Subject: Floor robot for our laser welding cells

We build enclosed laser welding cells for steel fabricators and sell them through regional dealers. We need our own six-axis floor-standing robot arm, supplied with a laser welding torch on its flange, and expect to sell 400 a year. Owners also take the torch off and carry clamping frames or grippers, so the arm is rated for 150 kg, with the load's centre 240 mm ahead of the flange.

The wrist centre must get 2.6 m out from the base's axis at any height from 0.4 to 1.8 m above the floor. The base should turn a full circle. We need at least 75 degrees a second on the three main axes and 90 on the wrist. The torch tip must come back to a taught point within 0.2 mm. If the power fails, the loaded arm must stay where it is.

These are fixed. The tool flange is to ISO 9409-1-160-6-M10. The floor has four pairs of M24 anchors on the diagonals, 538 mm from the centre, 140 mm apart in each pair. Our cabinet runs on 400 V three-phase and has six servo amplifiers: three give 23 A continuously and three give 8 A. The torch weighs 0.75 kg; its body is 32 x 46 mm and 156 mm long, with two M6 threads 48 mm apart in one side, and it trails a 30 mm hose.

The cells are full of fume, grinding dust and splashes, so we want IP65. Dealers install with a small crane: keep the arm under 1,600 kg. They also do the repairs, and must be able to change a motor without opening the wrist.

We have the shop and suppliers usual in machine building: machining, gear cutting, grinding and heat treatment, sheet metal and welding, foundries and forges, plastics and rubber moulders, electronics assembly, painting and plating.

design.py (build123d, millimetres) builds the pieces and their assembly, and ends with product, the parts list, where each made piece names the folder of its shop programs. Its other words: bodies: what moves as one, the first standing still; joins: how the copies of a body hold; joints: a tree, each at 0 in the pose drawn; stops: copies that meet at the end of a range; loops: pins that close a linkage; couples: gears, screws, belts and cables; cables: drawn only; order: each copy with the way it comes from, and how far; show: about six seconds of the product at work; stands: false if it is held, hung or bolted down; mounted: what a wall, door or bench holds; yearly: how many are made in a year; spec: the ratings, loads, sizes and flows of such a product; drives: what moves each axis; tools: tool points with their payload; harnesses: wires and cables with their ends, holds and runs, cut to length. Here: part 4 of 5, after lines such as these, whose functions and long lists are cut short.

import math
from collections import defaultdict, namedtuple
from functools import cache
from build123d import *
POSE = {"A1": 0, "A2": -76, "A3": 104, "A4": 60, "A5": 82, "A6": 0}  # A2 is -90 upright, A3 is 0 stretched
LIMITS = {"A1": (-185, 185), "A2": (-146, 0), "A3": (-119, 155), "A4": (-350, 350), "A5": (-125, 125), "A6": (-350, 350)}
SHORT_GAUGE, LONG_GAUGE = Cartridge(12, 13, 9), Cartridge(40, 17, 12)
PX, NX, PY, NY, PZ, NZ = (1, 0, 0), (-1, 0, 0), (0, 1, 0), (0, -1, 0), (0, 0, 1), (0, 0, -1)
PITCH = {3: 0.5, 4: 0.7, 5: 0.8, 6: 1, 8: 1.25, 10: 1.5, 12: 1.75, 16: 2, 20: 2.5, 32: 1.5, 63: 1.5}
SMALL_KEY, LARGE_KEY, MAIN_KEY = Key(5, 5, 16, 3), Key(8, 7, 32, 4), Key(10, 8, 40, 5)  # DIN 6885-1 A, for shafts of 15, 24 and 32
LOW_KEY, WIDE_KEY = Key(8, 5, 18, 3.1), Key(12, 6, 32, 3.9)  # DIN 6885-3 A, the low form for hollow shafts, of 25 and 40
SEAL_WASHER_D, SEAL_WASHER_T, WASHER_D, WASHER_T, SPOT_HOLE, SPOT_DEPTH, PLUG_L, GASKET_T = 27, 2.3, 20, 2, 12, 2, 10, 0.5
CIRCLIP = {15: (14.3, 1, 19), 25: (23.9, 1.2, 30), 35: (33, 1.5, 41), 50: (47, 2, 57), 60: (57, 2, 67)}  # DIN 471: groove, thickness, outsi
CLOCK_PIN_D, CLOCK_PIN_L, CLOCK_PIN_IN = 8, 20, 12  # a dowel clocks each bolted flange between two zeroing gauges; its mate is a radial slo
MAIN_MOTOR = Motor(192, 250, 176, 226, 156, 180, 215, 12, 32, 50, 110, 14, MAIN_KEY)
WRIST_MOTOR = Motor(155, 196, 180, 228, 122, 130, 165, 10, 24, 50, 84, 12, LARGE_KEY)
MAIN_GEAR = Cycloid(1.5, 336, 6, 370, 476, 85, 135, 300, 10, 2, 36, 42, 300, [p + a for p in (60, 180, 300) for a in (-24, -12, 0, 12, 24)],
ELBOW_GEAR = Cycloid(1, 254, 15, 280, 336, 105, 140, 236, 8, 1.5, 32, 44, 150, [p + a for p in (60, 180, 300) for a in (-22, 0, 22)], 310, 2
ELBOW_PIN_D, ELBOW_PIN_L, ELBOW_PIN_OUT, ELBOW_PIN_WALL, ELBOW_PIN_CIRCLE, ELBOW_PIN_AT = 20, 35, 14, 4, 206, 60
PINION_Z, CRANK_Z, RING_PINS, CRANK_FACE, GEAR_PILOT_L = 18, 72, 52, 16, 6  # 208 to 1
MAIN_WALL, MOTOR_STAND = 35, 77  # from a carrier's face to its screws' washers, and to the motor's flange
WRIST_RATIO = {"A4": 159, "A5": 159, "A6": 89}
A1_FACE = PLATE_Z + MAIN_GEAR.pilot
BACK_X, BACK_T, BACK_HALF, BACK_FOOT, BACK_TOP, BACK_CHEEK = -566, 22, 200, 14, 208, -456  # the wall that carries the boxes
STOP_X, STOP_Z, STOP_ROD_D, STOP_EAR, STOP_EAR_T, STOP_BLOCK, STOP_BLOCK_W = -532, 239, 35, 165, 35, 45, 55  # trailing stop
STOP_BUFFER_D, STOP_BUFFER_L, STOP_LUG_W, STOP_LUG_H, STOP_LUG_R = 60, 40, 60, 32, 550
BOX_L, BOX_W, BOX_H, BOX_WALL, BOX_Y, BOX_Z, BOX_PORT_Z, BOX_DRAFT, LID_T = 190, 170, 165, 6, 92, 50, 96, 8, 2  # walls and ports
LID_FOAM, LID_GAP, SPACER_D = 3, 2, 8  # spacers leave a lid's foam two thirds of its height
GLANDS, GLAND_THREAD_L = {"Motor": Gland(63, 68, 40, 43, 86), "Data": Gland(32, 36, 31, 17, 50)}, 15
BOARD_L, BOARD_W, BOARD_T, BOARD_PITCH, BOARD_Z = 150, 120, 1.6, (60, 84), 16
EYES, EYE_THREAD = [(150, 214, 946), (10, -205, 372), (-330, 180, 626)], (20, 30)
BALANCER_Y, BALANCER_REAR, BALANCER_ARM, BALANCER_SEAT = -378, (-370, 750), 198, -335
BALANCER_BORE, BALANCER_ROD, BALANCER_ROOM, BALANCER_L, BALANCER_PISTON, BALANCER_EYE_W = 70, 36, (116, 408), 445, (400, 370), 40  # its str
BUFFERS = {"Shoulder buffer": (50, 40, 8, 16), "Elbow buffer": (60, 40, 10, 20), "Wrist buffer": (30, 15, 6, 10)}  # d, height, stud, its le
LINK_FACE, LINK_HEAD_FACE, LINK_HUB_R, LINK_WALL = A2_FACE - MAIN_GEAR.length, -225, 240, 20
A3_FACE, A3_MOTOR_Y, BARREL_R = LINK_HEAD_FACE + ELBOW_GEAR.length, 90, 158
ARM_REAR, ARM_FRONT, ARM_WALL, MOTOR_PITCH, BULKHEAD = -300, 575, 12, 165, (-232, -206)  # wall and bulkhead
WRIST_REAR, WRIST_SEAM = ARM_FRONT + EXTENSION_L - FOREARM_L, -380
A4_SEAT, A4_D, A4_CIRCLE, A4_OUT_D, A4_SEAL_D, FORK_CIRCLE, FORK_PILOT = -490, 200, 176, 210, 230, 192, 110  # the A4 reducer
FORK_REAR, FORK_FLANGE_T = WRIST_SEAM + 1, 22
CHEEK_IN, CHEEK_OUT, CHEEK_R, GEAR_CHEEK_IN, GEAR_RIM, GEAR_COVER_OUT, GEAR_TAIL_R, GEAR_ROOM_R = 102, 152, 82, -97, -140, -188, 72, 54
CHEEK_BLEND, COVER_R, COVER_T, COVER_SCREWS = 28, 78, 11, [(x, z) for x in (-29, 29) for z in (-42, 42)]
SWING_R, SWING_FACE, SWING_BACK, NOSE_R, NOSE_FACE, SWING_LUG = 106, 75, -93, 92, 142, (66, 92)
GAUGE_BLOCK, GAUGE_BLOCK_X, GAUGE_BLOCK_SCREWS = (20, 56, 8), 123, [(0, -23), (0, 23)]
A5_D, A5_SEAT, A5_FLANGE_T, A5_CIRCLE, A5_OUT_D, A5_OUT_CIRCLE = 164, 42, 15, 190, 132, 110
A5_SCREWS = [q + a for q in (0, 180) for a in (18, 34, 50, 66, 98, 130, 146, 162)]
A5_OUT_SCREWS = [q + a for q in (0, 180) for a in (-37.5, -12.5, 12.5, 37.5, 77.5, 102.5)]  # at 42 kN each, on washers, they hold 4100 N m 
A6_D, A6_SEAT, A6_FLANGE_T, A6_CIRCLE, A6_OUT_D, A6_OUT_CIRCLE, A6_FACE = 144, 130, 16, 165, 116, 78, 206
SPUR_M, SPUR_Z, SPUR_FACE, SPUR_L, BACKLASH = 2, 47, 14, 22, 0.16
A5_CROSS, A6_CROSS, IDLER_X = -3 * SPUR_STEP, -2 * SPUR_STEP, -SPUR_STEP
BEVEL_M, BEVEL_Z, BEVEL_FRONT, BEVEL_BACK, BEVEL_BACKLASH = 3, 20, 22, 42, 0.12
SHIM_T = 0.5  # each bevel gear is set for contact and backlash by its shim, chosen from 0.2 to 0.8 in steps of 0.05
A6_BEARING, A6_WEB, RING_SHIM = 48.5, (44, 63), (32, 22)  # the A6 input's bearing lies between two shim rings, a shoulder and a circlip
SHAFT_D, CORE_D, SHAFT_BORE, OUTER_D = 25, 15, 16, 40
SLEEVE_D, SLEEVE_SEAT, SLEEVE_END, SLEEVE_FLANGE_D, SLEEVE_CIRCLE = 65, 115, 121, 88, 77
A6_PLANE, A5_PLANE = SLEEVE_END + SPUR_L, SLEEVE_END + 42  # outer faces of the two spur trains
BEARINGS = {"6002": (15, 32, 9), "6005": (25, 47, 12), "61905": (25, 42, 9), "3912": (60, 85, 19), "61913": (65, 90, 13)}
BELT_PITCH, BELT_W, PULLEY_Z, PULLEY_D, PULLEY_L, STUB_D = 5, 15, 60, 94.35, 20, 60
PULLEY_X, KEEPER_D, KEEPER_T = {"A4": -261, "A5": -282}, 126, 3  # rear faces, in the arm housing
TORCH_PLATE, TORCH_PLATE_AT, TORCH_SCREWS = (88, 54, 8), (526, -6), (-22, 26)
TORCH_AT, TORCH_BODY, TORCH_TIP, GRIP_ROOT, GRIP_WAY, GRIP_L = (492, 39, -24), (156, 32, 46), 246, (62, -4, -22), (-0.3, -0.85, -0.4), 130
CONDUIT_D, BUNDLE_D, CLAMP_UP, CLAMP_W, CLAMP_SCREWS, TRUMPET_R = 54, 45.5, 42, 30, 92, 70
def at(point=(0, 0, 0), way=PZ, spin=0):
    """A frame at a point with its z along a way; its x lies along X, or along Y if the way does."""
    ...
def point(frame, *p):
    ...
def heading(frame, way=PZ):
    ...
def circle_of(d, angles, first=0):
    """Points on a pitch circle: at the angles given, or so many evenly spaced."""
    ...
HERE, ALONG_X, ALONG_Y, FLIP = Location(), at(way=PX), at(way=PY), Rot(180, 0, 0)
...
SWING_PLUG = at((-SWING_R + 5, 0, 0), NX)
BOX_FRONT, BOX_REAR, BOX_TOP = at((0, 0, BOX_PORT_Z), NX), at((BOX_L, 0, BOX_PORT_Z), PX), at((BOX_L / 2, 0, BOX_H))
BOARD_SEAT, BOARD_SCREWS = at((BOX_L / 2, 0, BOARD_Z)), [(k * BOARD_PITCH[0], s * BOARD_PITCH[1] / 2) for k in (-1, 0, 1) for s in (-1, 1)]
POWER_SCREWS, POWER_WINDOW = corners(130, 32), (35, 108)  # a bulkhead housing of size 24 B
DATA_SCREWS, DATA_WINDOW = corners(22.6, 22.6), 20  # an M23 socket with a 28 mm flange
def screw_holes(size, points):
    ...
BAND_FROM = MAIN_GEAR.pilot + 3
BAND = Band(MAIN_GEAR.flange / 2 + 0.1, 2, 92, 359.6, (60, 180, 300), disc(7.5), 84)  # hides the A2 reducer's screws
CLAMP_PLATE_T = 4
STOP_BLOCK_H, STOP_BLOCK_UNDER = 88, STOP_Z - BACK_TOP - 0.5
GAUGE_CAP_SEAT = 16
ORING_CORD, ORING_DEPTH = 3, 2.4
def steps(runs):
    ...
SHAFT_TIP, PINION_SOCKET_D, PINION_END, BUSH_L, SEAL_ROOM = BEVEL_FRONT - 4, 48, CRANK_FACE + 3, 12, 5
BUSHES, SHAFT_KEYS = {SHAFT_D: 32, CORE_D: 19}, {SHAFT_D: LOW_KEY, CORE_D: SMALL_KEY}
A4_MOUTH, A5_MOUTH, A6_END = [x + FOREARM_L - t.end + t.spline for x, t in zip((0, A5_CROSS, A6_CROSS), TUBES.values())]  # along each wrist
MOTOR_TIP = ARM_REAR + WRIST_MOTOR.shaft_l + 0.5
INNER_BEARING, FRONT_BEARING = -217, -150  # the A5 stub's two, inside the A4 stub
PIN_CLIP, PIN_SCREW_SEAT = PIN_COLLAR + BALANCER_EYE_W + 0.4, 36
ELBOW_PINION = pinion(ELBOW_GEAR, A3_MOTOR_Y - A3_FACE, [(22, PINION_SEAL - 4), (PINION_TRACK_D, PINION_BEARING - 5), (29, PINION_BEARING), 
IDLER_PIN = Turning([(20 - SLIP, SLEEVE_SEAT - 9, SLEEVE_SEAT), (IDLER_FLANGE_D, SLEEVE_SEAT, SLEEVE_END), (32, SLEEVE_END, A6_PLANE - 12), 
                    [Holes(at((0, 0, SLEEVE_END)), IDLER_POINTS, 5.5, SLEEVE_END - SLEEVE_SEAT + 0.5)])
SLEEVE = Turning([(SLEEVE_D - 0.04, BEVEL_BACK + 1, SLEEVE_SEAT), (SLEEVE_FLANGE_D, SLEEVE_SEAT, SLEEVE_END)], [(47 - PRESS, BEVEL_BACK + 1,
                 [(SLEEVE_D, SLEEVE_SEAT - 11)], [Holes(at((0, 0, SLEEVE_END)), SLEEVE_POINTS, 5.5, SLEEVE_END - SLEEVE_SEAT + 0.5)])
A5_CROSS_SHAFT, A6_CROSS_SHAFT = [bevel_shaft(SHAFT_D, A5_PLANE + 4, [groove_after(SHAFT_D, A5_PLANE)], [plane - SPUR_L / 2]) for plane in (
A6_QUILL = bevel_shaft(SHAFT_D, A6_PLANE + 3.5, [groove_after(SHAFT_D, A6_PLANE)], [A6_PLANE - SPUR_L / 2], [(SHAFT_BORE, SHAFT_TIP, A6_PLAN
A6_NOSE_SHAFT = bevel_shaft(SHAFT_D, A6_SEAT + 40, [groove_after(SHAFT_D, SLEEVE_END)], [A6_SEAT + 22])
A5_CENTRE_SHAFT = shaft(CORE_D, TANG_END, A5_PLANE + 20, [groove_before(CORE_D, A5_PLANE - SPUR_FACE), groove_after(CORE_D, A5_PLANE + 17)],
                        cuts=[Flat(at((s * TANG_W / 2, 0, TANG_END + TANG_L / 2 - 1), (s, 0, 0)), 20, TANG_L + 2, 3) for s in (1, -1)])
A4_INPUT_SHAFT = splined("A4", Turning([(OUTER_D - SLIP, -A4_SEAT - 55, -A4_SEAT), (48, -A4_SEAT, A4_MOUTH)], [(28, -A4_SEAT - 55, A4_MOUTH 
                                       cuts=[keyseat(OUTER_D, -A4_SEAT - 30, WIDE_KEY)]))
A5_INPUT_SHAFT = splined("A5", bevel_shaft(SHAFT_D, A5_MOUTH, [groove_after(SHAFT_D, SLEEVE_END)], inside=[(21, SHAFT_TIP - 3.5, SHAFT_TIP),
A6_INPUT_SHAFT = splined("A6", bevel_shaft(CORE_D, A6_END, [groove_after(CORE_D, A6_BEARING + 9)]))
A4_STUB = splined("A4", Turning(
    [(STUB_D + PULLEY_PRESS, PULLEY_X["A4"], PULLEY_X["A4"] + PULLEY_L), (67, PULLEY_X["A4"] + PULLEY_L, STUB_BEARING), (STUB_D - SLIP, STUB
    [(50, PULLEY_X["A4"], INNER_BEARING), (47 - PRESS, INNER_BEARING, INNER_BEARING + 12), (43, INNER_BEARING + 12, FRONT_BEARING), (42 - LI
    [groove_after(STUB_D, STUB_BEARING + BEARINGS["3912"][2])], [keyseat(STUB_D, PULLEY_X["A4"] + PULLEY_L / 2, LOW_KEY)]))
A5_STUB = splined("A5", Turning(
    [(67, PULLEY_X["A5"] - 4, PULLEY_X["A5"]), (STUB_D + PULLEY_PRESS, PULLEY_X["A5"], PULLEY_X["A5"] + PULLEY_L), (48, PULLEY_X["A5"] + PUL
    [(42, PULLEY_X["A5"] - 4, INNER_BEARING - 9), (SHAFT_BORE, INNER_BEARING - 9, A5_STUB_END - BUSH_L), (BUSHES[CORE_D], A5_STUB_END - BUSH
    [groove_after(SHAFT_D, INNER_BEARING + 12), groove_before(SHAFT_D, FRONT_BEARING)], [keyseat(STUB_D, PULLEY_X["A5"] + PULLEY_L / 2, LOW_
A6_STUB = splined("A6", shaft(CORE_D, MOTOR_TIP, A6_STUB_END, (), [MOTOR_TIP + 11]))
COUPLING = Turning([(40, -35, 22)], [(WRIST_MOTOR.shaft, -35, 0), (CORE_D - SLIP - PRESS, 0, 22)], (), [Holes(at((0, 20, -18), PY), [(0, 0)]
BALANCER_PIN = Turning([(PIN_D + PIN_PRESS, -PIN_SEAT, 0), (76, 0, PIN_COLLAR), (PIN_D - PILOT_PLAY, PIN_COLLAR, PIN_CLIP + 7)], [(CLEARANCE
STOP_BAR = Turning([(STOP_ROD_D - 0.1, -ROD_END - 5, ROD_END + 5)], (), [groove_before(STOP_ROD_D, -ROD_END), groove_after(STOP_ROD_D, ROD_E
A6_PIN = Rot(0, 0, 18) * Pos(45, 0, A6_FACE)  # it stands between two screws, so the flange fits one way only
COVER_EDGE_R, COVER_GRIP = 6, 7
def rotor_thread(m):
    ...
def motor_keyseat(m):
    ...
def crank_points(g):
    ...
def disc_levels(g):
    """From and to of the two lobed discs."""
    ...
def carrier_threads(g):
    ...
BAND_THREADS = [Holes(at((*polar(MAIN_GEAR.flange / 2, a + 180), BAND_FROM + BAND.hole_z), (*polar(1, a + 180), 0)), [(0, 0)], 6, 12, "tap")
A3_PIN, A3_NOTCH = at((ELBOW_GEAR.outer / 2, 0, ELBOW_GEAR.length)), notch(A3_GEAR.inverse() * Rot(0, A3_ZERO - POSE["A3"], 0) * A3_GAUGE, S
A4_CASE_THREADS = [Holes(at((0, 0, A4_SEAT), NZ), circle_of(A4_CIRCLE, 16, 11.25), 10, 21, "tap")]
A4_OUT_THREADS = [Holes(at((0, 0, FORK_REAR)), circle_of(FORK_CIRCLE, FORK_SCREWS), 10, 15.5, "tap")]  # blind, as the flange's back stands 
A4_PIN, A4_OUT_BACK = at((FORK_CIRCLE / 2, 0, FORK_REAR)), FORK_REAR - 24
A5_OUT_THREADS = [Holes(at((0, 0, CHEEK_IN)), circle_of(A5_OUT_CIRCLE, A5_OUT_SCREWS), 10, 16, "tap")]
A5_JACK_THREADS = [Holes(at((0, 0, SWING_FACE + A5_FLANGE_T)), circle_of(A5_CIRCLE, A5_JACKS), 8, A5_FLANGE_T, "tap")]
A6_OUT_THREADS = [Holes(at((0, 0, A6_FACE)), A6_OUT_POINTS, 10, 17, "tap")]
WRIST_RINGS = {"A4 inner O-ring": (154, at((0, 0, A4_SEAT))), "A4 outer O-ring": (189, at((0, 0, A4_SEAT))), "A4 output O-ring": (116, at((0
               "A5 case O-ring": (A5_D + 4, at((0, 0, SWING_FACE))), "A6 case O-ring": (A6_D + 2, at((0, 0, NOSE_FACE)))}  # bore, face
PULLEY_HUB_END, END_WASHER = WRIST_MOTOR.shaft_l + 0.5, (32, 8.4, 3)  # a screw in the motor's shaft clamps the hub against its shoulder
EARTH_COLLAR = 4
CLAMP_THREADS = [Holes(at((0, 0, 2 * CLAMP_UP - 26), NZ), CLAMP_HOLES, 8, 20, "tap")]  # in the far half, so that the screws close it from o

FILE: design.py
def conduit_clamp(bore, tapped=False, trumpet=False):
    """A split block for the conduit, which runs along y. A trumpet at each mouth keeps a bare bundle from bending tighter than its cables may."""
    half = CLAMP_SCREWS / 2 + 8
    with BuildPart() as clamp:
        pad(outline([(-half, 0), (half, 0), (half, 2 * CLAMP_UP - 6, 3), (-half, 2 * CLAMP_UP - 6, 3)]), -CLAMP_W / 2, CLAMP_W / 2, SIDE_VIEW)
        r, axis = bore / 2, at((0, 0, CLAMP_UP), PY)
        mouth = [(r + TRUMPET_R - x, 8 + y) for x, y in circle_of(2 * TRUMPET_R, (0, 11, 22, 33))] if trumpet else [(r, 8), (r + 5, 16)]
        if trumpet:
            tube(2 * mouth[-1][0] + 6, 0, -mouth[-1][1], mouth[-1][1], axis)
        turned([(0, -mouth[-1][1]), [(x, -y) for x, y in mouth[::-1]], mouth, (0, mouth[-1][1])], axis, Mode.SUBTRACT)
        machine([Holes(at(way=NZ), CLAMP_HOLES, 9, 2 * CLAMP_UP - 26 * tapped, "flat")] + CLAMP_THREADS * tapped)
    return clamp.part


LINE_D, LINE_UP = 34, 24


def make_line_clamp():
    with BuildPart() as clamp:
        pad(rounded(68, 24, 6), 0, 2 * LINE_UP)
        pad(disc(LINE_D), -15, 15, at((0, 0, LINE_UP), PY), Mode.SUBTRACT)
        pad(screw_holes(6, [(-26, 0), (26, 0)]), 0, 2 * LINE_UP, mode=Mode.SUBTRACT)
    return clamp.part


SOCKET_FLANGE, SOCKET_IN = 4, 16


def make_motor_socket():
    w, l = POWER_WINDOW
    with BuildPart() as socket:
        pad(rounded(140, 43, 5), 0, SOCKET_FLANGE)
        pad(rounded(120, 43, 5), 0, 28)
        pad(rounded(110, 35, 3), 14, 28, mode=Mode.SUBTRACT)
        pad(rounded(l - 2, w - 1, 4), -SOCKET_IN, 0)
        pad([disc(2.5, 11 * x, 7 * y - 10.5) for x in range(-4, 5) for y in range(4)], 14, 24)
        pad(screw_holes(4, POWER_SCREWS), 0, SOCKET_FLANGE, mode=Mode.SUBTRACT)
    return socket.part


def make_data_socket():
    with BuildPart() as socket:
        pad(rounded(28, 28, 2), 0, SOCKET_FLANGE)
        pad(disc(DATA_WINDOW - 0.5), -SOCKET_IN, 0)
        pad(disc(23), 0, 24)
        pad(disc(19), 10, 24, mode=Mode.SUBTRACT)
        pad(screw_holes(3, DATA_SCREWS), 0, SOCKET_FLANGE, mode=Mode.SUBTRACT)
    return socket.part


TORCH_THREADS = [Holes(at((TORCH_PLATE_AT[0] - TORCH_AT[0], -TORCH_BODY[1] / 2, 2), NY), [(x, 0) for x in TORCH_SCREWS], 6, 12, "tap")]
GRIP = at(GRIP_ROOT, GRIP_WAY)


def make_torch():
    """A hand-held laser welding gun; its beam runs along x."""
    length, w, h = TORCH_BODY
    with BuildPart() as torch:
        pad(rounded(w, h, 4), 0, length, ALONG_X)
        for x in (96, length - 16):  # lens drawers
            pad((rounded(w + 2, h + 2, 4) - rounded(w - 2, h - 2, 3)).face(), x, x + 1.5, ALONG_X, Mode.SUBTRACT)
        turned([(0, length), *steps([(27, length, length + 10), (19, length + 10, length + 20)]), (0, length + 20)], ALONG_X)
        turned([(0, -6), (13, -6), (14, 30), (17, 40), (17, GRIP_L), (0, GRIP_L)], GRIP)
        pad(disc(11), -24, 0, ALONG_X * Pos(0, -8))
        machine(TORCH_THREADS)
    return torch.part


def make_torch_nozzle():
    start = TORCH_BODY[0] + 20
    with BuildPart() as nozzle:
        turned([(2, start), (5.5, start), (5.5, TORCH_TIP - 34), (7, TORCH_TIP - 34), (7, TORCH_TIP - 20), (2.5, TORCH_TIP), (1.5, TORCH_TIP)], ALONG_X)
    return nozzle.part


# ================================================================ the list of pieces
ORANGE, BLACK = "#f08436 paint", "black paint"
IRON, CAST_ALU, ALU, GEAR_STEEL, SHAFT_STEEL, STEEL, SHEET = "ductile iron", "aluminium A356", "aluminium 6061-T6", "case-hardening steel 16MnCr5", "alloy steel 42CrMo4", "mild steel S235", "steel DC01"
MADE = {  # the foundry brings the load-bearing light-alloy castings to T6; 42CrMo4 is bought quenched and tempered
    (IRON, ORANGE): ["Base", "Column"],
    (CAST_ALU, ORANGE): ["Link arm", "Arm housing", "Arm extension", "Wrist housing", "Wrist fork", "Gear cover", "Swing housing"],
    (CAST_ALU, BLACK): ["Connector box", "Resolver box"],
    (SHEET, BLACK): ["Cable guard", "Shoulder band", "Box lid", "Slot cover"],
    (STEEL, BLACK): ["Clamp plate", "Cable bracket"],
    (STEEL, "zinc steel"): ["Bearing keeper", "Bar foot", "Torch bar", "Torch plate", "Trailing stop", "Gauge block"],
    (GEAR_STEEL, "steel"): ["Main pinion", "Elbow pinion"],
    (SHAFT_STEEL, "steel"): ["Idler pin", "A5 cross shaft", "A6 cross shaft", "A6 quill", "A6 nose shaft", "A5 centre shaft", "A4 input shaft", "A5 input shaft", "A6 input shaft",
                             "A4 stub shaft", "A5 stub shaft", "A6 stub shaft", "Balancer pin", "Stop rod", "Tool flange", "A4 drive tube", "A5 drive tube", "A6 drive tube",
                             "Spur gear", "Last gear", "Idler gear"],  # these run at 14 m/s, so no quench follows their teeth's last cut
    ("stainless steel 304", "steel"): ["Sleeve shim"],
    ("steel C45", "steel"): ["Short spacer", "Long spacer", "Bearing sleeve", "Motor coupling"],
    (ALU, "aluminium"): ["Adapter disc"], (ALU, BLACK): ["Wrist cover", "Collar half"], ("PA12", "black plastic"): ["Gauge cap"], ("FR4", "green"): ["Resolver board"],
    ("foam", "black rubber"): ["Lid gasket"], ("card", "grey card"): ["Gear gasket"]}  # closed-cell EPDM and oil-proof fibre jointing
PIECES = {name: {"folder": name.lower().replace(" ", "_"), "material": material, "finish": finish} for (material, finish), names in MADE.items() for name in names}


def buy(piece, name, finish, grams, material="steel", tapped=(), stud=None, **more):
    threads = [{"male": False, "d": h.d, "pitch": PITCH[h.d], "from": point(h.frame, *p, 0), "to": point(h.frame, *p, -h.depth)} for h in tapped for p in h.points]
    threads += [{"male": True, "d": stud[0], "pitch": PITCH[stud[0]], "from": [0, 0, 0], "to": [0, 0, -stud[1]]}] if stud else []
    PIECES[piece] = {"bought": name, "finish": finish, "material": material, "grams": grams, **({"threads": threads} if threads else {}), **more}


for kind, m, name, grams in (("Main", MAIN_MOTOR, "AC servomotor 400 V 5.4 kW at 3000 rpm, 36 N m at standstill, flange 192, shaft 32 x 50, with shaft seal, resolver and 24 V holding brake 60 N m", (19000, 7000, 2500, 300)),
                             ("Wrist", WRIST_MOTOR, "AC servomotor 400 V 2.8 kW at 3000 rpm, 12 N m at standstill, flange 155 with slotted holes, shaft 24 x 50, with resolver and 24 V holding brake 18 N m", (9000, 3400, 1300, 300))):
    for part, finish, g in zip(("motor", "rotor", "brake", "resolver"), (BLACK, "steel", "blackened steel", "copper"), grams):
        buy(f"{kind} {part}", name, finish, g, tapped=[rotor_thread(m)] * (part == "rotor"))
for kind, g, name, grams in (("Main", MAIN_GEAR, "two-stage cycloidal reducer 208:1, 7000 N m, with angular contact main bearings and lip seal", (50000, 32000, 2200, 7500)),
                             ("Elbow", ELBOW_GEAR, "two-stage cycloidal reducer 208:1, 4900 N m, with angular contact main bearings and lip seal", (21500, 19000, 1600, 6500))):
    buy(f"{kind} reducer case", name, ORANGE, grams[0], tapped=BAND_THREADS * (g is MAIN_GEAR))
    buy(f"{kind} reducer carrier", name, "steel", grams[1], tapped=carrier_threads(g))
    for part, mass in (("crank", grams[2]), ("first disc", grams[3]), ("second disc", grams[3])):
        buy(f"{kind} reducer {part}", name, "steel", mass)
for axis, size, grams, case, output in (("A4", "hollow, 1600 N m", (9000, 13000, 800), A4_CASE_THREADS, A4_OUT_THREADS), ("A5", "1400 N m", (4500, 5800, 250), A5_JACK_THREADS, A5_OUT_THREADS), ("A6", "800 N m", (3900, 5500, 350), (), A6_OUT_THREADS)):
    name = f"cycloidal reducer {WRIST_RATIO[axis]}:1, {size}, with crossed roller bearing{' and lip seal' * (axis != 'A4')}"
    buy(f"{axis} reducer case", name, "steel" if axis == "A4" else ORANGE, grams[0], tapped=case)
    buy(f"{axis} reducer output", name, "steel", grams[1], tapped=output)
    buy(f"{axis} reducer input", name, "steel", grams[2])
for size, (bore, outside, w) in BEARINGS.items():
    for part, share in (("inner", 0.35), ("outer", 0.65)):
        buy(f"Bearing {size} {part}", f"{'double-row angular contact ball bearing 3912-2RS' if size == '3912' else f'deep groove ball bearing {size}-2RS C3'}, {bore} x {outside} x {w}", "steel", round(share * 0.0042 * (outside ** 2 - bore ** 2) * w), "bearing steel 100Cr6")
for d, (groove, thickness, _) in CIRCLIP.items():
    buy(f"Circlip {d}", f"shaft circlip DIN 471 {d} x {thickness}, groove {groove}", "blackened steel", round(d * d / 250, 1), "spring steel", flexible=True)
buy("Bore circlip 32", "bore circlip DIN 472 32 x 1.2, groove 33.7", "blackened steel", 2.2, "spring steel", flexible=True)
buy("Shim ring", f"steel shim ring DIN 988 {RING_SHIM[1]} x {RING_SHIM[0]} x {SHIM_T}", "steel", 1.7)
for d, outside in BUSHES.items():
    buy(f"Bush {d}", f"sintered bronze bush {d} x {outside} x {BUSH_L}", "bronze", round((outside ** 2 - d ** 2) / 16), "sintered bronze")
KEYS = {"Small key": SMALL_KEY, "Large key": LARGE_KEY, "Main key": MAIN_KEY, "Low key": LOW_KEY, "Wide key": WIDE_KEY}
for piece, key in KEYS.items():
    buy(piece, f"parallel key DIN6885{'-3' * (key in (LOW_KEY, WIDE_KEY))} A {key.w} x {key.h} x {key.l}, steel C45", "steel", round(key.w * key.h * key.l / 135))
SEALS = {"Pinion seal": (PINION_TRACK_D, PINION_SEAL_D, 8), "A4 seal": (A4_OUT_D, A4_SEAL_D, 10), "A5 seal": (SLEEVE_D, 90, 10), "A4 input seal": (48, 72, 8), "A5 input seal": (SHAFT_D, 32, 4), "A6 input seal": (CORE_D, 21, 3)}
for piece, size in SEALS.items():
    buy(piece, "rotary shaft seal %d x %d x %d, FKM" % size, "black rubber", round(0.0012 * (size[1] ** 2 - size[0] ** 2) * size[2], 1), "rubber FKM")
ORINGS = {"Motor O-ring": MAIN_MOTOR.pilot + 2, "Main case O-ring": MAIN_GEAR.body + 2, "Main carrier O-ring": MAIN_GEAR.carrier - 14, "Elbow case O-ring": ELBOW_GEAR.body + 2, "Elbow carrier O-ring": ELBOW_GEAR.carrier - 14,
          "Sleeve O-ring": SLEEVE_D - 5, **{piece: bore for piece, (bore, _) in WRIST_RINGS.items()}}
for piece, bore in ORINGS.items():
    PIECES[piece] = {"bought": f"ORING {bore}x{ORING_CORD}", "material": "rubber NBR"}
for piece, (d, height, *stud) in BUFFERS.items():
    buy(piece, f"polyurethane stop buffer {d} x {height}, 95 Shore A, stud M{stud[0]}", "black rubber", d * height // 15, "rubber", stud=stud)
buy("Ring buffer", f"polyurethane ring spring {STOP_BUFFER_D} x {STOP_ROD_D - 1} x {STOP_BUFFER_L}", "black rubber", 92, "rubber")
buy("Washer M10", "hardened plain washer M10, ISO 7089, 300 HV", ORANGE, 3.6)
buy("End washer", "steel shaft end washer %g x %g x %g" % END_WASHER, "blackened steel", 18)
buy("Elbow spring pin", f"slotted spring pin {ELBOW_PIN_D} x {ELBOW_PIN_L}, heavy duty, steel, ISO 8752", "blackened steel", 52)
buy("Pull dowel", f"hardened dowel pin 10 m6 x {PULL_DOWEL_L} with an M6 pulling thread, ISO 8735", "steel", 31)
buy("Sealing washer", f"hardened sealing washer M16 with bonded nitrile lip, {SEAL_WASHER_D} x {SEAL_WASHER_T}", "zinc steel", 6)
buy("Sealing washer M8", "steel sealing washer M8 with bonded FKM lip, %g x %g x %g" % PINION_WASHER, "zinc steel", 0.7)
for (kind, g), grams in zip(GLANDS.items(), ((480, 57), (160, 22))):
    buy(f"{kind} gland", f"split EMC cable gland M{g.thread} x 1.5, plated brass, with a multi-hole insert that grips each screen all round, IP66", "nickel", grams[0], "brass C360", stud=(g.thread, GLAND_THREAD_L))
    buy(f"{kind} gland nut", f"split EMC locknut M{g.thread} x 1.5 with cutting teeth", "nickel", grams[1], "brass C360", tapped=[Holes(at((0, 0, 6)), [(0, 0)], g.thread, 6, "tap")])
buy("Lid spacer", f"steel spacer 5.3 x {SPACER_D} x {LID_GAP}", "zinc steel", 0.5)
buy("Cap sleeve", f"steel spacer 6.4 x {SPACER_D} x {GAUGE_CAP_SEAT}", "zinc steel", 2.3)
buy("Earth stud", "collared earth stud M6", "zinc steel", 9, stud=(6, 9))
PIECES["Earth stud"]["threads"].append({"male": True, "d": 6, "pitch": 1, "from": [0, 0, EARTH_COLLAR], "to": [0, 0, EARTH_COLLAR + 10]})
buy("Mitre gear", "hardened and lapped mitre bevel gear, module 3, 20 teeth, bore 25 with keyway 8 to DIN 6885-3", "steel", 190, GEAR_STEEL)
buy("Small bore mitre gear", "hardened and lapped mitre bevel gear, module 3, 20 teeth, bore 15 with keyway 5 to DIN 6885-1", "steel", 225, GEAR_STEEL)
buy("Shaft pulley", "flanged timing pulley HTD 5M, 60 teeth, 15 mm belt, finish-bored to 60 H7 with a keyway 8 x 2.2", "steel", 630)
buy("A4 motor pulley", "timing pulley HTD 5M, 60 teeth, 15 mm belt, long hub, bore 24, keyway 8", "steel", 1220)
buy("A5 motor pulley", "timing pulley HTD 5M, 60 teeth, 15 mm belt, hub on both sides, bore 24, keyway 8", "steel", 1180)
buy("Toothed belt", "timing belt HTD 5M, 15 wide, endless, 630 long, 126 teeth, carbon cords", "black rubber", 32, "rubber", flexible=True)
for piece, finish, grams in (("Balancer cylinder", BLACK, 30000), ("Balancer rod", "chrome", 5000)):
    buy(piece, "hydropneumatic counterbalance, piston 70, rod 36, two 0.75 litre accumulators, 70 to 122 bar, with a plain bearing in each eye", finish, grams)
buy("Oil plug", "magnetic oil plug M10 with sealing ring", ORANGE, 10, stud=(10, PLUG_L))
for piece in ("Drain plug", "Jacking plug"):
    buy(piece, "taper screw plug M10, coated with sealant", "zinc steel", 5, stud=(10, PLUG_L))
for piece, c, grams in (("Zeroing cartridge", SHORT_GAUGE, 12), ("Long zeroing cartridge", LONG_GAUGE, 25)):
    buy(piece, f"gauge cartridge M8 with a sealed, sprung pin, {c.reach} long, stroke 5.5, and protective cap", "steel", grams, stud=(8, 8))
buy("Eye bolt", "lifting eye bolt DIN 580 M20, 1200 kg", "blackened steel", 420, stud=EYE_THREAD)
buy("Bore cap", "rubber-covered sealing cap 65 x 8", ORANGE, 35, "rubber NBR")
buy("Arm cap", "push-in blanking cap 80, brim 100", "black rubber", 45, "rubber NBR")
buy("Link cap", "push-in blanking cap 40, brim 48", "black rubber", 12, "rubber NBR")
buy("Conduit clamp", f"split clamp for conduit {CONDUIT_D}, with steel sleeves", "black plastic", 190, "PA6")
buy("Tapped conduit clamp", f"split clamp for conduit {CONDUIT_D}, with two M8 inserts", "black plastic", 210, "PA6", tapped=CLAMP_THREADS)
buy("Bundle clamp", f"split clamp for a cable bundle {BUNDLE_D}, with trumpet mouths and steel sleeves", "black plastic", 330, "PA6")
buy("Line clamp", "split hose clamp 34", "#f08436 plastic", 55, "PP")
buy("Motor socket", "modular heavy-duty bulkhead connector size 24 B with its gasket, 500 V, 12 crimp contacts of 40 A, 24 of 16 A, two earth terminals", "aluminium", 320, "aluminium A380")
buy("Data socket", "M23 flange socket with its gasket, 12 contacts", "nickel", 70, "zinc")
buy("Torch", "hand-held laser welding gun", "#b9b5a6 paint", 700, ALU, tapped=TORCH_THREADS)
buy("Torch nozzle", "hand-held laser welding gun", "copper", 50, "copper")
PIECES.update({"Set screw with thread lock": {"bought": "ISO4026 M6x8"}, "Earth nut": {"bought": "ISO7040 M6"}, "Cover dowel": {"bought": "ISO2338 6x16"}, "Dowel": {"bought": "ISO2338 10x20"},
               "Clocking dowel": {"bought": f"ISO2338 {CLOCK_PIN_D}x{CLOCK_PIN_L}"}})


def o_ring(piece):
    with BuildPart() as part:
        Torus((ORINGS[piece] + ORING_CORD) / 2, ORING_CORD / 2)
    return part.part


# ================================================================ places, bodies and the order of assembly
PLACES, BODIES, JOINS, JOINTS, COUPLES = defaultdict(list), defaultdict(list), [], [], []
# Screws from M8 up are of grade 10.9. The A3 carrier's, whose washers bear on light alloy, are tightened to 85 kN only.
SHORT_GRIPS = ("Button screw M6x12", "Screw M5x16", "Screw M10x20", "Screw M6x10", "Screw M6x16", "Screw M8x20", "Button screw M5x12")  # they stretch too little to stay tight by themselves
PINION_SCREWS = {"Main": 60, "Elbow": 160}  # lengths of the M8 that hold the pinions on their motors
LOCKED = [*SHORT_GRIPS, *[f"Screw M8x{length}" for length in PINION_SCREWS.values()]]
NAMED = {}  # (body, piece): its latest copy


def place(piece, body, *frames):
    """Enters copies of a piece, and gives their names."""
    names = [f"{piece}-{len(PLACES[piece]) + k + 1}" for k in range(len(frames))]
    PLACES[piece] += frames
    BODIES[body] += names
    NAMED[body, piece] = names[-1]
    return names


def step(names, frame, travel):
    """Copies come in along a frame's z, from the side that the travel's sign gives."""
    return [{"put": names, "from": heading(frame, PZ if travel > 0 else NZ), "travel": abs(travel)}]


def fit(piece, body, frame, travel=100, along=None, pressed=None):
    names = place(piece, body, frame)
    if pressed:
        JOINS.append([names[0], NAMED[body, pressed], "press"])
    return step(names, along or frame, travel)


def group(name, steps_, frame, travel):
    return [{"group": name, "steps": steps_}] + step(["@" + name], frame, travel)


def screws(size, length, body, frame, points, kind="Screw"):
    piece = f"{kind} M{size}x{length}"
    piece += " with thread lock" * (piece in LOCKED)
    PIECES[piece] = {"bought": f"{'ISO7380' if kind == 'Button screw' else 'ISO4762'} M{size}x{length}", "finish": {"Screw": "blackened steel", "Painted screw": ORANGE, "Button screw": "zinc steel"}[kind]}
    return step(place(piece, body, *[frame * Pos(*p) for p in points]), frame, length + 2)


def washers(body, frame, points):
    return step(place("Washer M10", body, *[frame * Pos(*p) for p in points]), frame, 5)


def washered_screws(length, body, frame, points):
    return washers(body, frame, points) + screws(10, length, body, up(frame, WASHER_T), points)


def clock_pin(body, frame, tight_in):
    return fit("Clocking dowel", body, up(frame, -CLOCK_PIN_IN), 15, pressed=tight_in)


def pocket_screws(length, body, link, spots):
    """M10 flange screws that are put in from the side with their washers, between ribs, and tightened with a short bit in a torque wrench."""
    frame = link * spots.frame
    pairs = zip(washers(body, frame, spots.points)[0]["put"], screws(10, length, body, up(frame, WASHER_T), spots.points, "Painted screw")[0]["put"])
    return [{"put": [name], "path": [heading(frame, (0, 0, length + 1)), heading(frame, (x / 2, y / 2, 0))]} for pair, (x, y) in zip(pairs, spots.points) for name in pair]


def up(frame, z):
    return frame * Pos(0, 0, z)


def hinge(name, on, frame, moves=None, **more):
    JOINTS.append({"name": name, "type": "hinge", "on": on, "moves": moves or name, "at": point(frame, 0, 0, 0), "axis": heading(frame), **more})


def couple(follows, drive, ratio, follower, driver, **more):
    COUPLES.append({"follows": follows, "drive": drive, "ratio": ratio, "between": [follower, driver], **more})


def key_in(body, frame, seat, tight_in=None):
    return fit(next(piece for piece, key in KEYS.items() if (key.w, key.depth) == (round(seat.w), seat.depth)), body, up(frame * seat.frame, -seat.depth), 8, pressed=tight_in)


def clip_on(body, frame, groove, travel):
    return fit(f"Circlip {groove[0]}", body, up(frame, groove[1] + 0.05), travel)


def bearing(size, inner, outer, frame, travel, pressed=None):
    names = place(f"Bearing {size} inner", inner, frame) + place(f"Bearing {size} outer", outer, frame)
    if pressed:
        JOINS.append([names[1], NAMED[outer, pressed], "press"])
    return step(names, frame, travel)


def seal_ring(piece, body, face):
    return fit(piece, body, up(face, ORING_DEPTH - ORING_CORD / 2), -70)  # drawn round; the joint squeezes it by a fifth


def wrist_ring(piece, body, frame):
    return seal_ring(piece, body, frame * WRIST_RINGS[piece][1])


def carrier_screws(length, body, face, g):
    """A carrier's screws stand inside its O-ring, so each has a sealing washer."""
    return step(place("Sealing washer", body, *[face * Pos(*p) for p in carrier_points(g)]), face, 8) + screws(16, length, body, up(face, SEAL_WASHER_T), carrier_points(g))


def reducer(axis, kind, g, frame, motor_side, case_side, sense):
    """A main reducer with its O-rings. Its cranks turn in the carrier, and the discs ride on them without turning."""
    carrier, case = place(f"{kind} reducer carrier", motor_side, frame), place(f"{kind} reducer case", case_side, frame)
    names = carrier + case
    for k, p in enumerate(crank_points(g), 1):
        names += place(f"{kind} reducer crank", f"{axis} crank {k}", frame * Pos(*p))
        hinge(f"{axis} crank {k}", motor_side, frame * Pos(*p, g.plate))
    for which, side, (z, _) in zip(("first", "second"), (1, -1), disc_levels(g)):
        names += place(f"{kind} reducer {which} disc", f"{axis} {which} disc", frame * Pos(side * g.throw, 0))
        hinge(f"{axis} {which} disc", f"{axis} crank 3", frame * Pos(side * g.throw, 0) * Pos(*crank_points(g)[2], z + 5))
    couple(f"{axis} first disc", axis, -sense * RING_PINS, names[5], names[sense < 0], unit=True)
    for k, crank in enumerate(names[2:5], 1):
        couple(f"{axis} crank {k}", f"{axis} first disc", -1, crank, names[5], unit=True)
    couple(f"{axis} second disc", f"{axis} crank 3", -1, names[6], names[4], unit=True)
    return step(names, frame, 100) + seal_ring(f"{kind} carrier O-ring", motor_side, frame) + seal_ring(f"{kind} case O-ring", case_side, up(frame, g.length) * FLIP)


def motor(axis, m, body, seat, spin, shaft_frame, fitted, travel):
    """A motor, fitted on the bench with what its shaft carries, then bolted on."""
    kind, rotor = "Main" if m is MAIN_MOTOR else "Wrist", f"{axis} rotor"
    MOTORS[axis] = m, seat * Rot(0, 0, spin)
    names = [name for part in ("motor", "brake", "resolver") for name in place(f"{kind} {part}", body, MOTORS[axis][1])] + place(f"{kind} rotor", rotor, shaft_frame)
    DRIVEN_BY[axis] = [names[0], names[-1]]
    hinge(rotor, body, up(seat, 20) * FLIP)
    bench = step(names, seat, 100) + (seal_ring("Motor O-ring", body, seat) if m is MAIN_MOTOR else []) + key_in(rotor, shaft_frame, motor_keyseat(m), f"{kind} rotor") + fitted
    face, points = up(seat, m.flange), circle_of(m.circle, 4, 45)
    return group(f"{axis} motor", bench, seat, travel) + (screws(12, 35, body, face, points) if m is MAIN_MOTOR else washered_screws(30, body, face, points))


def main_motor(axis, kind, body, gear, stand, travel, carried=()):
    rotor, seat, head = f"{axis} rotor", up(gear * FLIP, stand), up(gear, PINION_END)
    fitted = fit(f"{kind} pinion", rotor, gear, 60)
    if kind == "Elbow":
        fitted += fit("Sealing washer M8", rotor, head, 8)
        head = up(head, PINION_WASHER[2])
    fitted += screws(8, PINION_SCREWS[kind], rotor, head, [(0, 0)]) + list(carried)
    couple(rotor, f"{axis} crank 1", -CRANK_Z / PINION_Z, NAMED[rotor, f"{kind} pinion"], NAMED[f"{axis} crank 1", f"{kind} reducer crank"])
    return motor(axis, MAIN_MOTOR, body, seat, 180, seat, fitted, travel)


def bevel_unit(piece, t, body, on, frame, travel, spun=None, lining=()):
    """A shaft with its mitre gear and two bearings in a sleeve, pushed into a housing and screwed to it."""
    spun = spun or frame
    bench = (fit("Bearing sleeve", on, frame) + fit("Sleeve shim", on, up(frame, SLEEVE_SEAT - SHIM_T), -80) + bearing("6005", body, on, up(frame, BEVEL_BACK), -20, "Bearing sleeve") + bearing("6005", body, on, up(frame, SLEEVE_END - 12), 20, "Bearing sleeve")
             + fit(piece, body, spun, 120) + key_in(body, spun, t.cuts[0]) + fit("Mitre gear", body, spun, -30) + clip_on(body, frame, t.grooves[0], -8))
    bench += [s for name, seat in lining for s in fit(name, body, seat, 20, pressed=piece)]
    bench += [{"put": place("Sleeve O-ring", on, up(frame, SLEEVE.grooves[0][1] + 2)), "in_place": "opened"}]  # stretched into its groove
    JOINS.extend([f"Bearing 6005 inner-{len(PLACES['Bearing 6005 inner']) - k}", NAMED[body, piece], "glue"] for k in (0, 1))  # retaining compound, so that they don't creep
    hinge(body, on, up(frame, 80))
    return group(body, bench, frame, travel) + screws(5, 16, on, up(frame, SLEEVE_END), SLEEVE_POINTS)


def idler(body, rides_on, frame):
    hinge(body, "fork", up(frame, 8))
    return group(body, fit("Idler gear", body, frame) + bearing("6005", rides_on, body, up(frame, 2), 20, "Idler gear"), frame, 50)


def clamp(body, frame, piece="Conduit clamp", extra=0):
    return fit(piece, body, frame, 20) + (fit("Clamp plate", body, up(frame, 2 * CLAMP_UP - 6), 20) if extra else []) + screws(8, 90, body, up(frame, 2 * CLAMP_UP - 6 + extra), CLAMP_HOLES)


def case_screws(length, body, frame, g):
    """Their heads are sunk in the case's flange; at A1 the harness winds onto it."""
    return screws(g.screw, length, body, up(frame, g.flange_at + g.sunk) * FLIP, case_points(g))


def balancer_pin(body, frame, casting_):
    return fit("Balancer pin", body, frame, 90, pressed=casting_) + screws(16, 150, body, up(frame, PIN_SCREW_SEAT), [(0, 0)])


def each(piece, body, link, frames, travel):
    return [s for frame in frames for s in fit(piece, body, link * frame, travel)]


MOTORS, DRIVEN_BY = {}, {}
LINKS = ["base", "column", "link", "arm", "fork", "swing", "tool"]
for (axis, limits), on, moves, frame in zip(LIMITS.items(), LINKS, LINKS[1:], (up(COLUMN, A1_FACE - 60), LINK * up(ALONG_Y, LINK_FACE + 70), ARM * up(ALONG_Y, A3_FACE - 45), FORK * up(ALONG_X, FORK_REAR - 40), SWING * ALONG_Y, TOOL * up(ALONG_X, A6_FACE - 22))):
    hinge(axis, on, frame, moves, range=[limit - POSE[axis] for limit in limits])

# ---------------------------------------------------------------- base, A1 and column
STOP_TRAVEL = STOP_EAR - STOP_BUFFER_L - STOP_BLOCK / 2
ORDER = fit("Base", "base", BASE) + fit("Drain plug", "base", BASE * BASE_PLUG, 15) + each("Earth stud", "base", BASE, EARTH_STUDS, 15)
ORDER += fit("Trailing stop", "trailing stop", BASE * Pos(STOP_X, 0, STOP_Z - STOP_BLOCK_UNDER))
ORDER += step(place("Ring buffer", "base", up(BASE * STOP_ROD, -STOP_EAR), up(BASE * STOP_ROD, STOP_EAR - STOP_BUFFER_L)), BASE, 60) + fit("Stop rod", "base", BASE * STOP_ROD, 420)
ORDER += clip_on("base", BASE * STOP_ROD, STOP_BAR.grooves[0], -8) + clip_on("base", BASE * STOP_ROD, STOP_BAR.grooves[1], 8) + clamp("base", BASE * BASE_CLAMP, "Bundle clamp")
JOINS += [[f"Ring buffer-{k}", "Stop rod-1", "press"] for k in (1, 2)]
JOINTS.append({"name": "trailing stop", "type": "slide", "on": "base", "moves": "trailing stop", "at": point(BASE * STOP_ROD, 0, 0, 0), "axis": heading(BASE * STOP_ROD), "range": [-STOP_TRAVEL, STOP_TRAVEL], "holds_by": "load"})  # it lies loose, and the column's lug drags it along
POWER_BOX, RESOLVER_BOX = [BASE * Pos(BACK_X, s * BOX_Y, BOX_Z) * Rot(0, 0, 180) for s in (-1, 1)]

for piece, box, kind, size, points in (("Connector box", POWER_BOX, "Motor", 4, POWER_SCREWS), ("Resolver box", RESOLVER_BOX, "Data", 3, DATA_SCREWS)):
    inside = up(box * BOX_FRONT * FLIP, BOX_WALL + 2)
    bench = fit(piece, "base", box) + fit(f"{kind} gland", "base", box * BOX_FRONT, 20) + fit(f"{kind} gland nut", "base", inside, 12)
    ORDER += group(piece.lower(), bench, box * BOX_REAR, 60) + screws(6, 20, "base", inside, BOX_SCREWS)  # sealant under their heads
    ORDER += fit(f"{kind} socket", "base", box * BOX_REAR, 30) + screws(size, 10, "base", up(box * BOX_REAR, SOCKET_FLANGE), points)
ORDER += fit("Resolver board", "base", RESOLVER_BOX * BOARD_SEAT, 170) + screws(3, 8, "base", up(RESOLVER_BOX * BOARD_SEAT, BOARD_T), BOARD_SCREWS)
frame = COLUMN * A1_GEAR
ORDER += group("A1 reducer", reducer("A1", "Main", MAIN_GEAR, frame, "column", "base", 1), frame, -60) + case_screws(60, "base", frame, MAIN_GEAR)
bench = fit("Column", "column", COLUMN) + clamp("column", COLUMN * UNDER_CLAMP, "Bundle clamp") + clamp("column", COLUMN * PLATE_CLAMP) + each("Shoulder buffer", "column", COLUMN, A2_BUFFERS, 20) + each("Oil plug", "column", COLUMN, COLUMN_PLUGS, 15)
bench += each("Eye bolt", "column", COLUMN, [at(p) for p in EYES], 35) + each("Long zeroing cartridge", "column", COLUMN, (A1_GAUGE, A2_GAUGE), 45) + balancer_pin("column", COLUMN * REAR_PIN, "Column")
ORDER += group("column", bench, COLUMN, 100) + carrier_screws(60, "column", up(frame * FLIP, MAIN_WALL), MAIN_GEAR) + main_motor("A1", "Main", "column", frame, MOTOR_STAND, 750)

# ---------------------------------------------------------------- link arm with the A2 and A3 reducers
shoulder, elbow = COLUMN * A2_GEAR, ARM * A3_GEAR
bench = fit("Link arm", "link", LINK) + balancer_pin("link", LINK * HEEL_PIN, "Link arm") + fit("Link cap", "link", LINK * LINK_PLUG, 20, pressed="Link arm") + each("Oil plug", "link", LINK, ELBOW_PLUGS, 15)
THROUGH_FOOT = [heading(LINK, move) for move in ((0, 50, 0), (-330, 0, 0))]
bench += [{"put": place(piece, "link", LINK * seat), "path": THROUGH_FOOT} for piece, seat in (("Earth stud", LINK_EARTH), ("Tapped conduit clamp", LINK_CLAMP))]
bench += screws(8, 100, "link", up(LINK * LINK_CLAMP * FLIP, 24), CLAMP_HOLES, "Painted screw")
bench += fit("Line clamp", "link", LINK * LINE_GUIDE, 20) + screws(6, 60, "link", up(LINK * LINE_GUIDE, 2 * LINE_UP), [(-26, 0), (26, 0)])
bench += group("A2 reducer", reducer("A2", "Main", MAIN_GEAR, shoulder, "column", "link", -1), shoulder, -60) + case_screws(65, "link", shoulder, MAIN_GEAR)
bench += fit("Shoulder band", "link", up(shoulder, BAND_FROM) * Rot(0, 0, 180), -110) + [s for h in BAND_THREADS for s in screws(6, 12, "link", up(shoulder * h.frame, BAND.t + 0.1), [(0, 0)], "Button screw")]
bench += group("A3 reducer", reducer("A3", "Elbow", ELBOW_GEAR, elbow, "arm", "link", 1) + clock_pin("link", elbow * A3_PIN, "Elbow reducer case"), elbow, -80) + case_screws(45, "link", elbow, ELBOW_GEAR)
ORDER += group("link arm", bench, shoulder, 400) + carrier_screws(60, "column", up(shoulder * FLIP, MAIN_WALL), MAIN_GEAR) + main_motor("A2", "Main", "column", shoulder, MOTOR_STAND, 400)

# ---------------------------------------------------------------- counterbalance
rear, eye = Vector(BALANCER_REAR[0], BALANCER_Y, BALANCER_REAR[1]), (COLUMN.inverse() * LINK * Pos(0, BALANCER_Y, BALANCER_ARM)).position
span = (eye - rear).length
cylinder = COLUMN * Pos(rear) * Rot(0, -math.degrees(math.asin((eye - rear).Z / span)), 0)
ORDER += step(place("Balancer cylinder", "balancer", cylinder) + place("Balancer rod", "balancer rod", cylinder * Pos(span, 0, 0)), shoulder, 60)
ORDER += clip_on("column", COLUMN * REAR_PIN, BALANCER_PIN.grooves[0], 10) + clip_on("link", LINK * HEEL_PIN, BALANCER_PIN.grooves[0], 10)
hinge("balancer", "column", cylinder * ALONG_Y)
STROKE = [end + piston - span for end, piston in zip(BALANCER_ROOM, BALANCER_PISTON)]
JOINTS.append({"name": "balancer rod", "type": "slide", "on": "balancer", "moves": "balancer rod", "at": point(cylinder, BALANCER_ROOM[1], 0, 0), "axis": heading(cylinder, PX), "range": STROKE})

# ---------------------------------------------------------------- arm housing, its four motors and the three shafts
forearm = ARM * FOREARM
inner_shafts = forearm * Rot(0, 0, POSE["A4"])  # they have turned with the fork
bench = fit("Arm housing", "arm", ARM) + fit("Pinion seal", "arm", up(elbow, PINION_SEAL), -180, pressed="Arm housing") + each("Elbow buffer", "arm", ARM, A3_BUFFERS, 20)
for x, y in ELBOW_PINS:  # the slots point outward, across the load; the pilot is in and the carrier's screws have 18 mm of thread when they begin to draw the pins home
    bench += fit("Elbow spring pin", "arm", elbow * Pos(x, y, ELBOW_PIN_OUT - ELBOW_PIN_L) * Rot(0, 0, math.degrees(math.atan2(y, x))), 130, pressed="Arm housing")
    JOINS.append([NAMED["arm", "Elbow spring pin"], "Elbow reducer carrier-1", "press"])
bench += fit("Arm cap", "arm", ARM * ARM_CAP, 20, pressed="Arm housing") + fit("Oil plug", "arm", ARM * ARM_PLUG, 15) + clamp("arm", ARM * ARM_CLAMP, extra=CLAMP_PLATE_T) + clamp("arm", ARM * SIDE_CLAMP)
bench += each("Jacking plug", "arm", elbow, [Pos(*p, -A3_WALL) * FLIP for p in JACK_POINTS], 20)
ORDER += group("arm housing", bench, elbow, -160) + carrier_screws(60, "arm", up(elbow * FLIP, A3_WALL), ELBOW_GEAR) + fit("Zeroing cartridge", "arm", ARM * A3_GAUGE, 15)
inner = (fit("A5 stub shaft", "A5 input", inner_shafts) + fit("Bush 15", "A5 input", up(inner_shafts, A5_STUB.inside[-1][1]), 20, pressed="A5 stub shaft")
         + key_in("A5 input", inner_shafts, A5_STUB.cuts[0], "A5 stub shaft") + fit("Shaft pulley", "A5 input", up(inner_shafts, PULLEY_X["A5"]), 270, pressed="A5 stub shaft")
         + bearing("6005", "A5 input", "A4 input", up(forearm, INNER_BEARING), 200) + [s for groove in A5_STUB.grooves for s in clip_on("A5 input", inner_shafts, groove, 190)]
         + bearing("61905", "A5 input", "A4 input", up(forearm, FRONT_BEARING), 130))
bench = (fit("A4 stub shaft", "A4 input", forearm) + bearing("3912", "A4 input", "arm", up(forearm, STUB_BEARING), 140) + clip_on("A4 input", forearm, A4_STUB.grooves[0], 120)
         + fit("Bearing keeper", "arm", up(forearm, STUB_BEARING) * FLIP, 50) + key_in("A4 input", forearm, A4_STUB.cuts[0], "A4 stub shaft")
         + fit("Shaft pulley", "A4 input", up(forearm, PULLEY_X["A4"]), -40, pressed="A4 stub shaft") + group("A5 stub", inner, forearm, -260))
JOINS += [[NAMED[f"{axis} input", f"Bearing {size} {part}"], f"{axis} stub shaft-1", how] for size in ("6005", "61905") for axis, part, how in (("A4", "outer", "press"), ("A5", "inner", "glue"))]
JOINS.append(["Bearing 3912 inner-1", "A4 stub shaft-1", "glue"])
ORDER += group("stub shafts", bench, forearm, -300) + screws(5, 16, "arm", up(up(forearm, STUB_BEARING) * FLIP, KEEPER_T), KEEPER_POINTS)
for axis, turn, port in zip(PULLEY_X, (90, -90), BELT_PORTS):
    seat, rotor = ARM * WRIST_MOTORS[axis], f"{axis} rotor"
    belt, hub = place("Toothed belt", "arm", up(forearm, PULLEY_X[axis] + PULLEY_L / 2) * Rot(0, 0, turn)), up(seat * FLIP, PULLEY_HUB_END)
    fitted = fit(f"{axis} motor pulley", rotor, seat * FLIP, 60) + fit("End washer", rotor, hub, 20) + screws(8, 20, rotor, up(hub, END_WASHER[2]), [(0, 0)])
    ORDER += [{"put": belt, "in_place": "threaded"}] + motor(axis, WRIST_MOTOR, "arm", seat, 0, seat, fitted, 110) + fit("Link cap", "arm", ARM * port, 20, pressed="Arm housing")
    COUPLES.append({"follows": rotor, "drive": f"{axis} input", "between": [f"{axis} motor pulley-1", NAMED[f"{axis} input", "Shaft pulley"]], "belt": belt[0]})
coupling = up(inner_shafts, MOTOR_TIP)
core = fit("A6 stub shaft", "A6 input", inner_shafts) + key_in("A6 input", inner_shafts, A6_STUB.cuts[0]) + fit("Motor coupling", "A6 input", coupling, -30, pressed="A6 stub shaft")
fitted = group("A6 stub", core, forearm, 50) + fit("Set screw with thread lock", "A6 input", coupling * COUPLING.cuts[0].frame, 12)
ORDER += motor("A6", WRIST_MOTOR, "arm", ARM * WRIST_MOTORS["A6"], 0, up(inner_shafts, ARM_REAR) * FLIP, fitted, 320)
BODIES["A6 input"] += BODIES.pop("A6 rotor")  # the middle motor drives its shaft directly
JOINTS.pop()
steady = bearing("61905", "A3 rotor", "arm", up(elbow, PINION_BEARING), 60) + clip_on("A3 rotor", elbow, ELBOW_PINION.grooves[0], 50)  # its outer ring floats in the arm's bore
ORDER += main_motor("A3", "Elbow", "arm", elbow, A3_MOTOR_Y - A3_FACE, 240, steady)
JOINS.append([NAMED["A3 rotor", "Bearing 61905 inner"], "Elbow pinion-1", "glue"])
ORDER += [s for axis in ("A6", "A5", "A4") for s in fit(f"{axis} drive tube", f"{axis} input", forearm if axis == "A4" else inner_shafts, 1150)]

# ---------------------------------------------------------------- wrist, built on the bench
a5_axis, a6_axis = SWING * ALONG_Y, SWING * ALONG_X
nose_shaft = a6_axis * Rot(0, 0, -POSE["A5"])  # its gear has rolled round the quill's
swing = fit("Swing housing", "swing", SWING) + bevel_unit("A6 nose shaft", A6_NOSE_SHAFT, "A6 nose shaft", "swing", a6_axis, 140, nose_shaft) + clip_on("A6 nose shaft", a6_axis, A6_NOSE_SHAFT.grooves[1], 55) + key_in("A6 nose shaft", nose_shaft, A6_NOSE_SHAFT.cuts[1])
bench = step(place("A6 reducer case", "swing", a6_axis) + place("A6 reducer output", "tool", TOOL * ALONG_X) + place("A6 reducer input", "A6 nose shaft", nose_shaft), a6_axis, 60)
bench += clock_pin("tool", TOOL * ALONG_X * A6_PIN, "A6 reducer output")  # pressed in while an anvil reaches the output's back, so that its bearing takes no force
swing += group("A6 reducer", bench + wrist_ring("A6 case O-ring", "swing", a6_axis), a6_axis, 60)
swing += screws(8, 30, "swing", up(SWING * NOSE, A6_FLANGE_T), circle_of(A6_CIRCLE, 16, 11.25), "Painted screw")
bench = step(place("A5 reducer case", "swing", a5_axis) + place("A5 reducer output", "fork", FORK * ALONG_Y) + place("A5 reducer input", "A5 centre shaft", FORK * ALONG_Y), a5_axis, 60)
swing += group("A5 reducer", bench + wrist_ring("A5 case O-ring", "swing", a5_axis), a5_axis, 60)
swing += screws(8, 30, "swing", up(SWING * SWING_TOP, A5_FLANGE_T), circle_of(A5_CIRCLE, A5_SCREWS), "Painted screw")
swing += bearing("61913", "fork", "swing", up(a5_axis * FLIP, -SWING_BACK - 24), 30, "Swing housing") + fit("A5 seal", "swing", up(a5_axis, SWING_BACK), -15, pressed="Swing housing")
swing += fit("Oil plug", "swing", SWING * SWING_PLUG, 15) + fit("Gauge block", "swing", SWING * GAUGE_BLOCK_SEAT, 20)  # on flange sealant
swing += screws(5, 16, "swing", SWING * A6_GAUGE, GAUGE_BLOCK_SCREWS) + fit("Long zeroing cartridge", "swing", SWING * A6_GAUGE, 45)

a5_in, a6_in, a5_cross, a6_cross, pin, centre = [FORK * frame for frame in (apex(A5_CROSS, NX), apex(A6_CROSS, NX), apex(A5_CROSS), apex(A6_CROSS), apex(IDLER_X), apex(0))]
fork = fit("Wrist fork", "fork", FORK)
bench = (fit("A6 input shaft", "A6 input", a6_in) + clip_on("A6 input", a6_in, A6_INPUT_SHAFT.grooves[1], -45) + bearing("6002", "A6 input", "fork", up(a6_in, A6_BEARING), -45, "Wrist fork")
         + key_in("A6 input", a6_in, A6_INPUT_SHAFT.cuts[0], "A6 input shaft"))
fork += fit("Shim ring", "fork", up(a6_in, A6_BEARING + 9), -340) + group("A6 input", bench, a6_in, -760) + fit("Shim ring", "fork", up(a6_in, A6_BEARING - SHIM_T), -340)
fork += fit("Bore circlip 32", "fork", up(FORK * A6_CLIP_GROOVE.frame, 0.1), -40) + fit("Small bore mitre gear", "A6 input", a6_in, -340) + clip_on("A6 input", a6_in, A6_INPUT_SHAFT.grooves[0], -8)
fork += fit("Bore cap", "fork", FORK * THROAT_CAP, 250, pressed="Wrist fork")
lining = [("A6 input seal", up(a5_in, SHAFT_TIP) * FLIP), ("Bush 15", up(a5_in, A5_MOUTH - BUSH_L))]
fork += bevel_unit("A5 input shaft", A5_INPUT_SHAFT, "A5 input", "fork", a5_in, 400, lining=lining) + clip_on("A5 input", a5_in, A5_INPUT_SHAFT.grooves[1], 270)
hinge("A6 input", "fork", up(a6_in, BEVEL_BACK))
fork += bevel_unit("A5 cross shaft", A5_CROSS_SHAFT, "A5 cross shaft", "fork", a5_cross, 130) + bevel_unit("A6 cross shaft", A6_CROSS_SHAFT, "A6 cross shaft", "fork", a6_cross, 130)
fork += fit("Bore cap", "fork", up(FORK * NECK_CAP, 8), 20, pressed="Wrist fork") + fit("Idler pin", "fork", pin, 50) + screws(5, 16, "fork", up(pin, SLEEVE_END), IDLER_POINTS) + each("Wrist buffer", "fork", FORK, A5_BUFFERS, 14)
fork += group("swing housing", swing, FORK * ALONG_X, 220) + fit("Pull dowel", "fork", up(FORK * ALONG_Y, CHEEK_IN - 9), 70, pressed="Wrist fork")
fork += bevel_unit("A6 quill", A6_QUILL, "A6 quill", "fork", centre, 130) + washered_screws(40, "fork", up(FORK * ALONG_Y, CHEEK_IN + CHEEK_GRIP), circle_of(A5_OUT_CIRCLE, A5_OUT_SCREWS))
for body, t, frame in (("A6 quill", A6_QUILL, centre), ("A6 cross shaft", A6_CROSS_SHAFT, a6_cross)):
    fork += key_in(body, frame, t.cuts[1]) + fit("Spur gear", body, up(frame, SLEEVE_END), 50)
fork += clip_on("A6 quill", centre, A6_QUILL.grooves[1], 8) + idler("A6 idler", "fork", up(pin, A6_PLANE - SPUR_FACE))
for body, rides_on, frame in (("A5 front idler", "fork", pin), ("A5 rear idler", "A6 cross shaft", a6_cross)):
    fork += fit("Short spacer", rides_on, up(frame, A6_PLANE), 30) + idler(body, rides_on, up(frame, A5_PLANE - SPUR_FACE)) + clip_on(rides_on, frame, IDLER_PIN.grooves[0], 8)
fork += (fit("Long spacer", "A5 cross shaft", up(a5_cross, SLEEVE_END), 50) + key_in("A5 cross shaft", a5_cross, A5_CROSS_SHAFT.cuts[1])
         + fit("Spur gear", "A5 cross shaft", up(a5_cross, A5_PLANE - SPUR_L), 30) + clip_on("A5 cross shaft", a5_cross, A5_CROSS_SHAFT.grooves[1], 8))
body = "A5 centre shaft"
bench = (fit(body, body, centre) + clip_on(body, centre, A5_CENTRE_SHAFT.grooves[0], 40) + key_in(body, centre, A5_CENTRE_SHAFT.cuts[0]) + fit("Last gear", body, up(centre, COVER_BEARING - GEAR_RIM) * FLIP, -40)
         + bearing("6002", body, "fork", up(centre, COVER_BEARING - GEAR_RIM), 20) + clip_on(body, centre, A5_CENTRE_SHAFT.grooves[1], 8))
fork += group(body, bench, centre, 250) + [s for p in GEAR_COVER_PINS for s in fit("Cover dowel", "fork", FORK * GEAR_FACE * Pos(*p, -9), 15, pressed="Wrist fork")]
JOINS += [["Bearing 6002 inner-1", "A6 input shaft-1", "glue"], ["Bearing 6002 inner-2", "A5 centre shaft-1", "glue"]]
cover = up(FORK * GEAR_FACE, GASKET_T)
fork += fit("Gear gasket", "fork", FORK * GEAR_FACE, 60) + fit("Gear cover", "fork", cover, 60) + screws(5, 30, "fork", up(cover, GEAR_COVER_GRIP), GEAR_COVER_SCREWS, "Painted screw") + each("Oil plug", "fork", cover, COVER_PLUGS, 15)
fork += fit("Zeroing cartridge", "fork", FORK * A5_GAUGE, 15) + fit("Wrist cover", "fork", FORK * CHEEK_TOP, 20) + screws(5, 16, "fork", up(FORK * CHEEK_TOP, COVER_GRIP), COVER_SCREWS, "Button screw")

a4_axis = WRIST * ALONG_X
bench = step(place("A4 reducer case", "arm", a4_axis) + place("A4 reducer output", "fork", FORK * ALONG_X) + place("A4 reducer input", "A4 input", a4_axis), a4_axis, 120)
bench += wrist_ring("A4 inner O-ring", "arm", a4_axis) + wrist_ring("A4 outer O-ring", "arm", a4_axis) + wrist_ring("A4 output O-ring", "fork", a4_axis) + clock_pin("fork", FORK * ALONG_X * A4_PIN, "A4 reducer output")
wrist = fit("Wrist housing", "arm", a4_axis) + fit("A4 input seal", "arm", up(a4_axis, A4_SEAT - 9), 130, pressed="Wrist housing") + group("A4 reducer", bench, a4_axis, 120)
wrist += washered_screws(40, "arm", a4_axis * A4_SCREW_SEAT, circle_of(A4_CIRCLE, 16, 11.25)) + fit("A4 seal", "arm", up(a4_axis, WRIST_SEAM - 1) * FLIP, -20, pressed="Wrist housing")
wrist += group("fork", fork, a4_axis, 300) + pocket_screws(35, "fork", FORK, FORK_SPOTS)
a4_in = WRIST * apex(0, NX)
bench = fit("A4 input shaft", "A4 input", a4_in) + fit("Bush 25", "A4 input", up(a4_in, A4_MOUTH - SEAL_ROOM - BUSH_L), 20, pressed="A4 input shaft") + key_in("A4 input", a4_in, A4_INPUT_SHAFT.cuts[0], "A4 input shaft")
wrist += group("A4 input", bench + fit("A5 input seal", "A4 input", up(a4_in, A4_MOUTH - 1) * FLIP, -10, pressed="A4 input shaft"), a4_in, 240)
wrist += each("Oil plug", "arm", a4_axis, WRIST_PLUGS, 15) + fit("Zeroing cartridge", "arm", a4_axis * A4_GAUGE, 15) + fit("Gauge cap", "arm", a4_axis * A4_CAP_SEAT, 30)
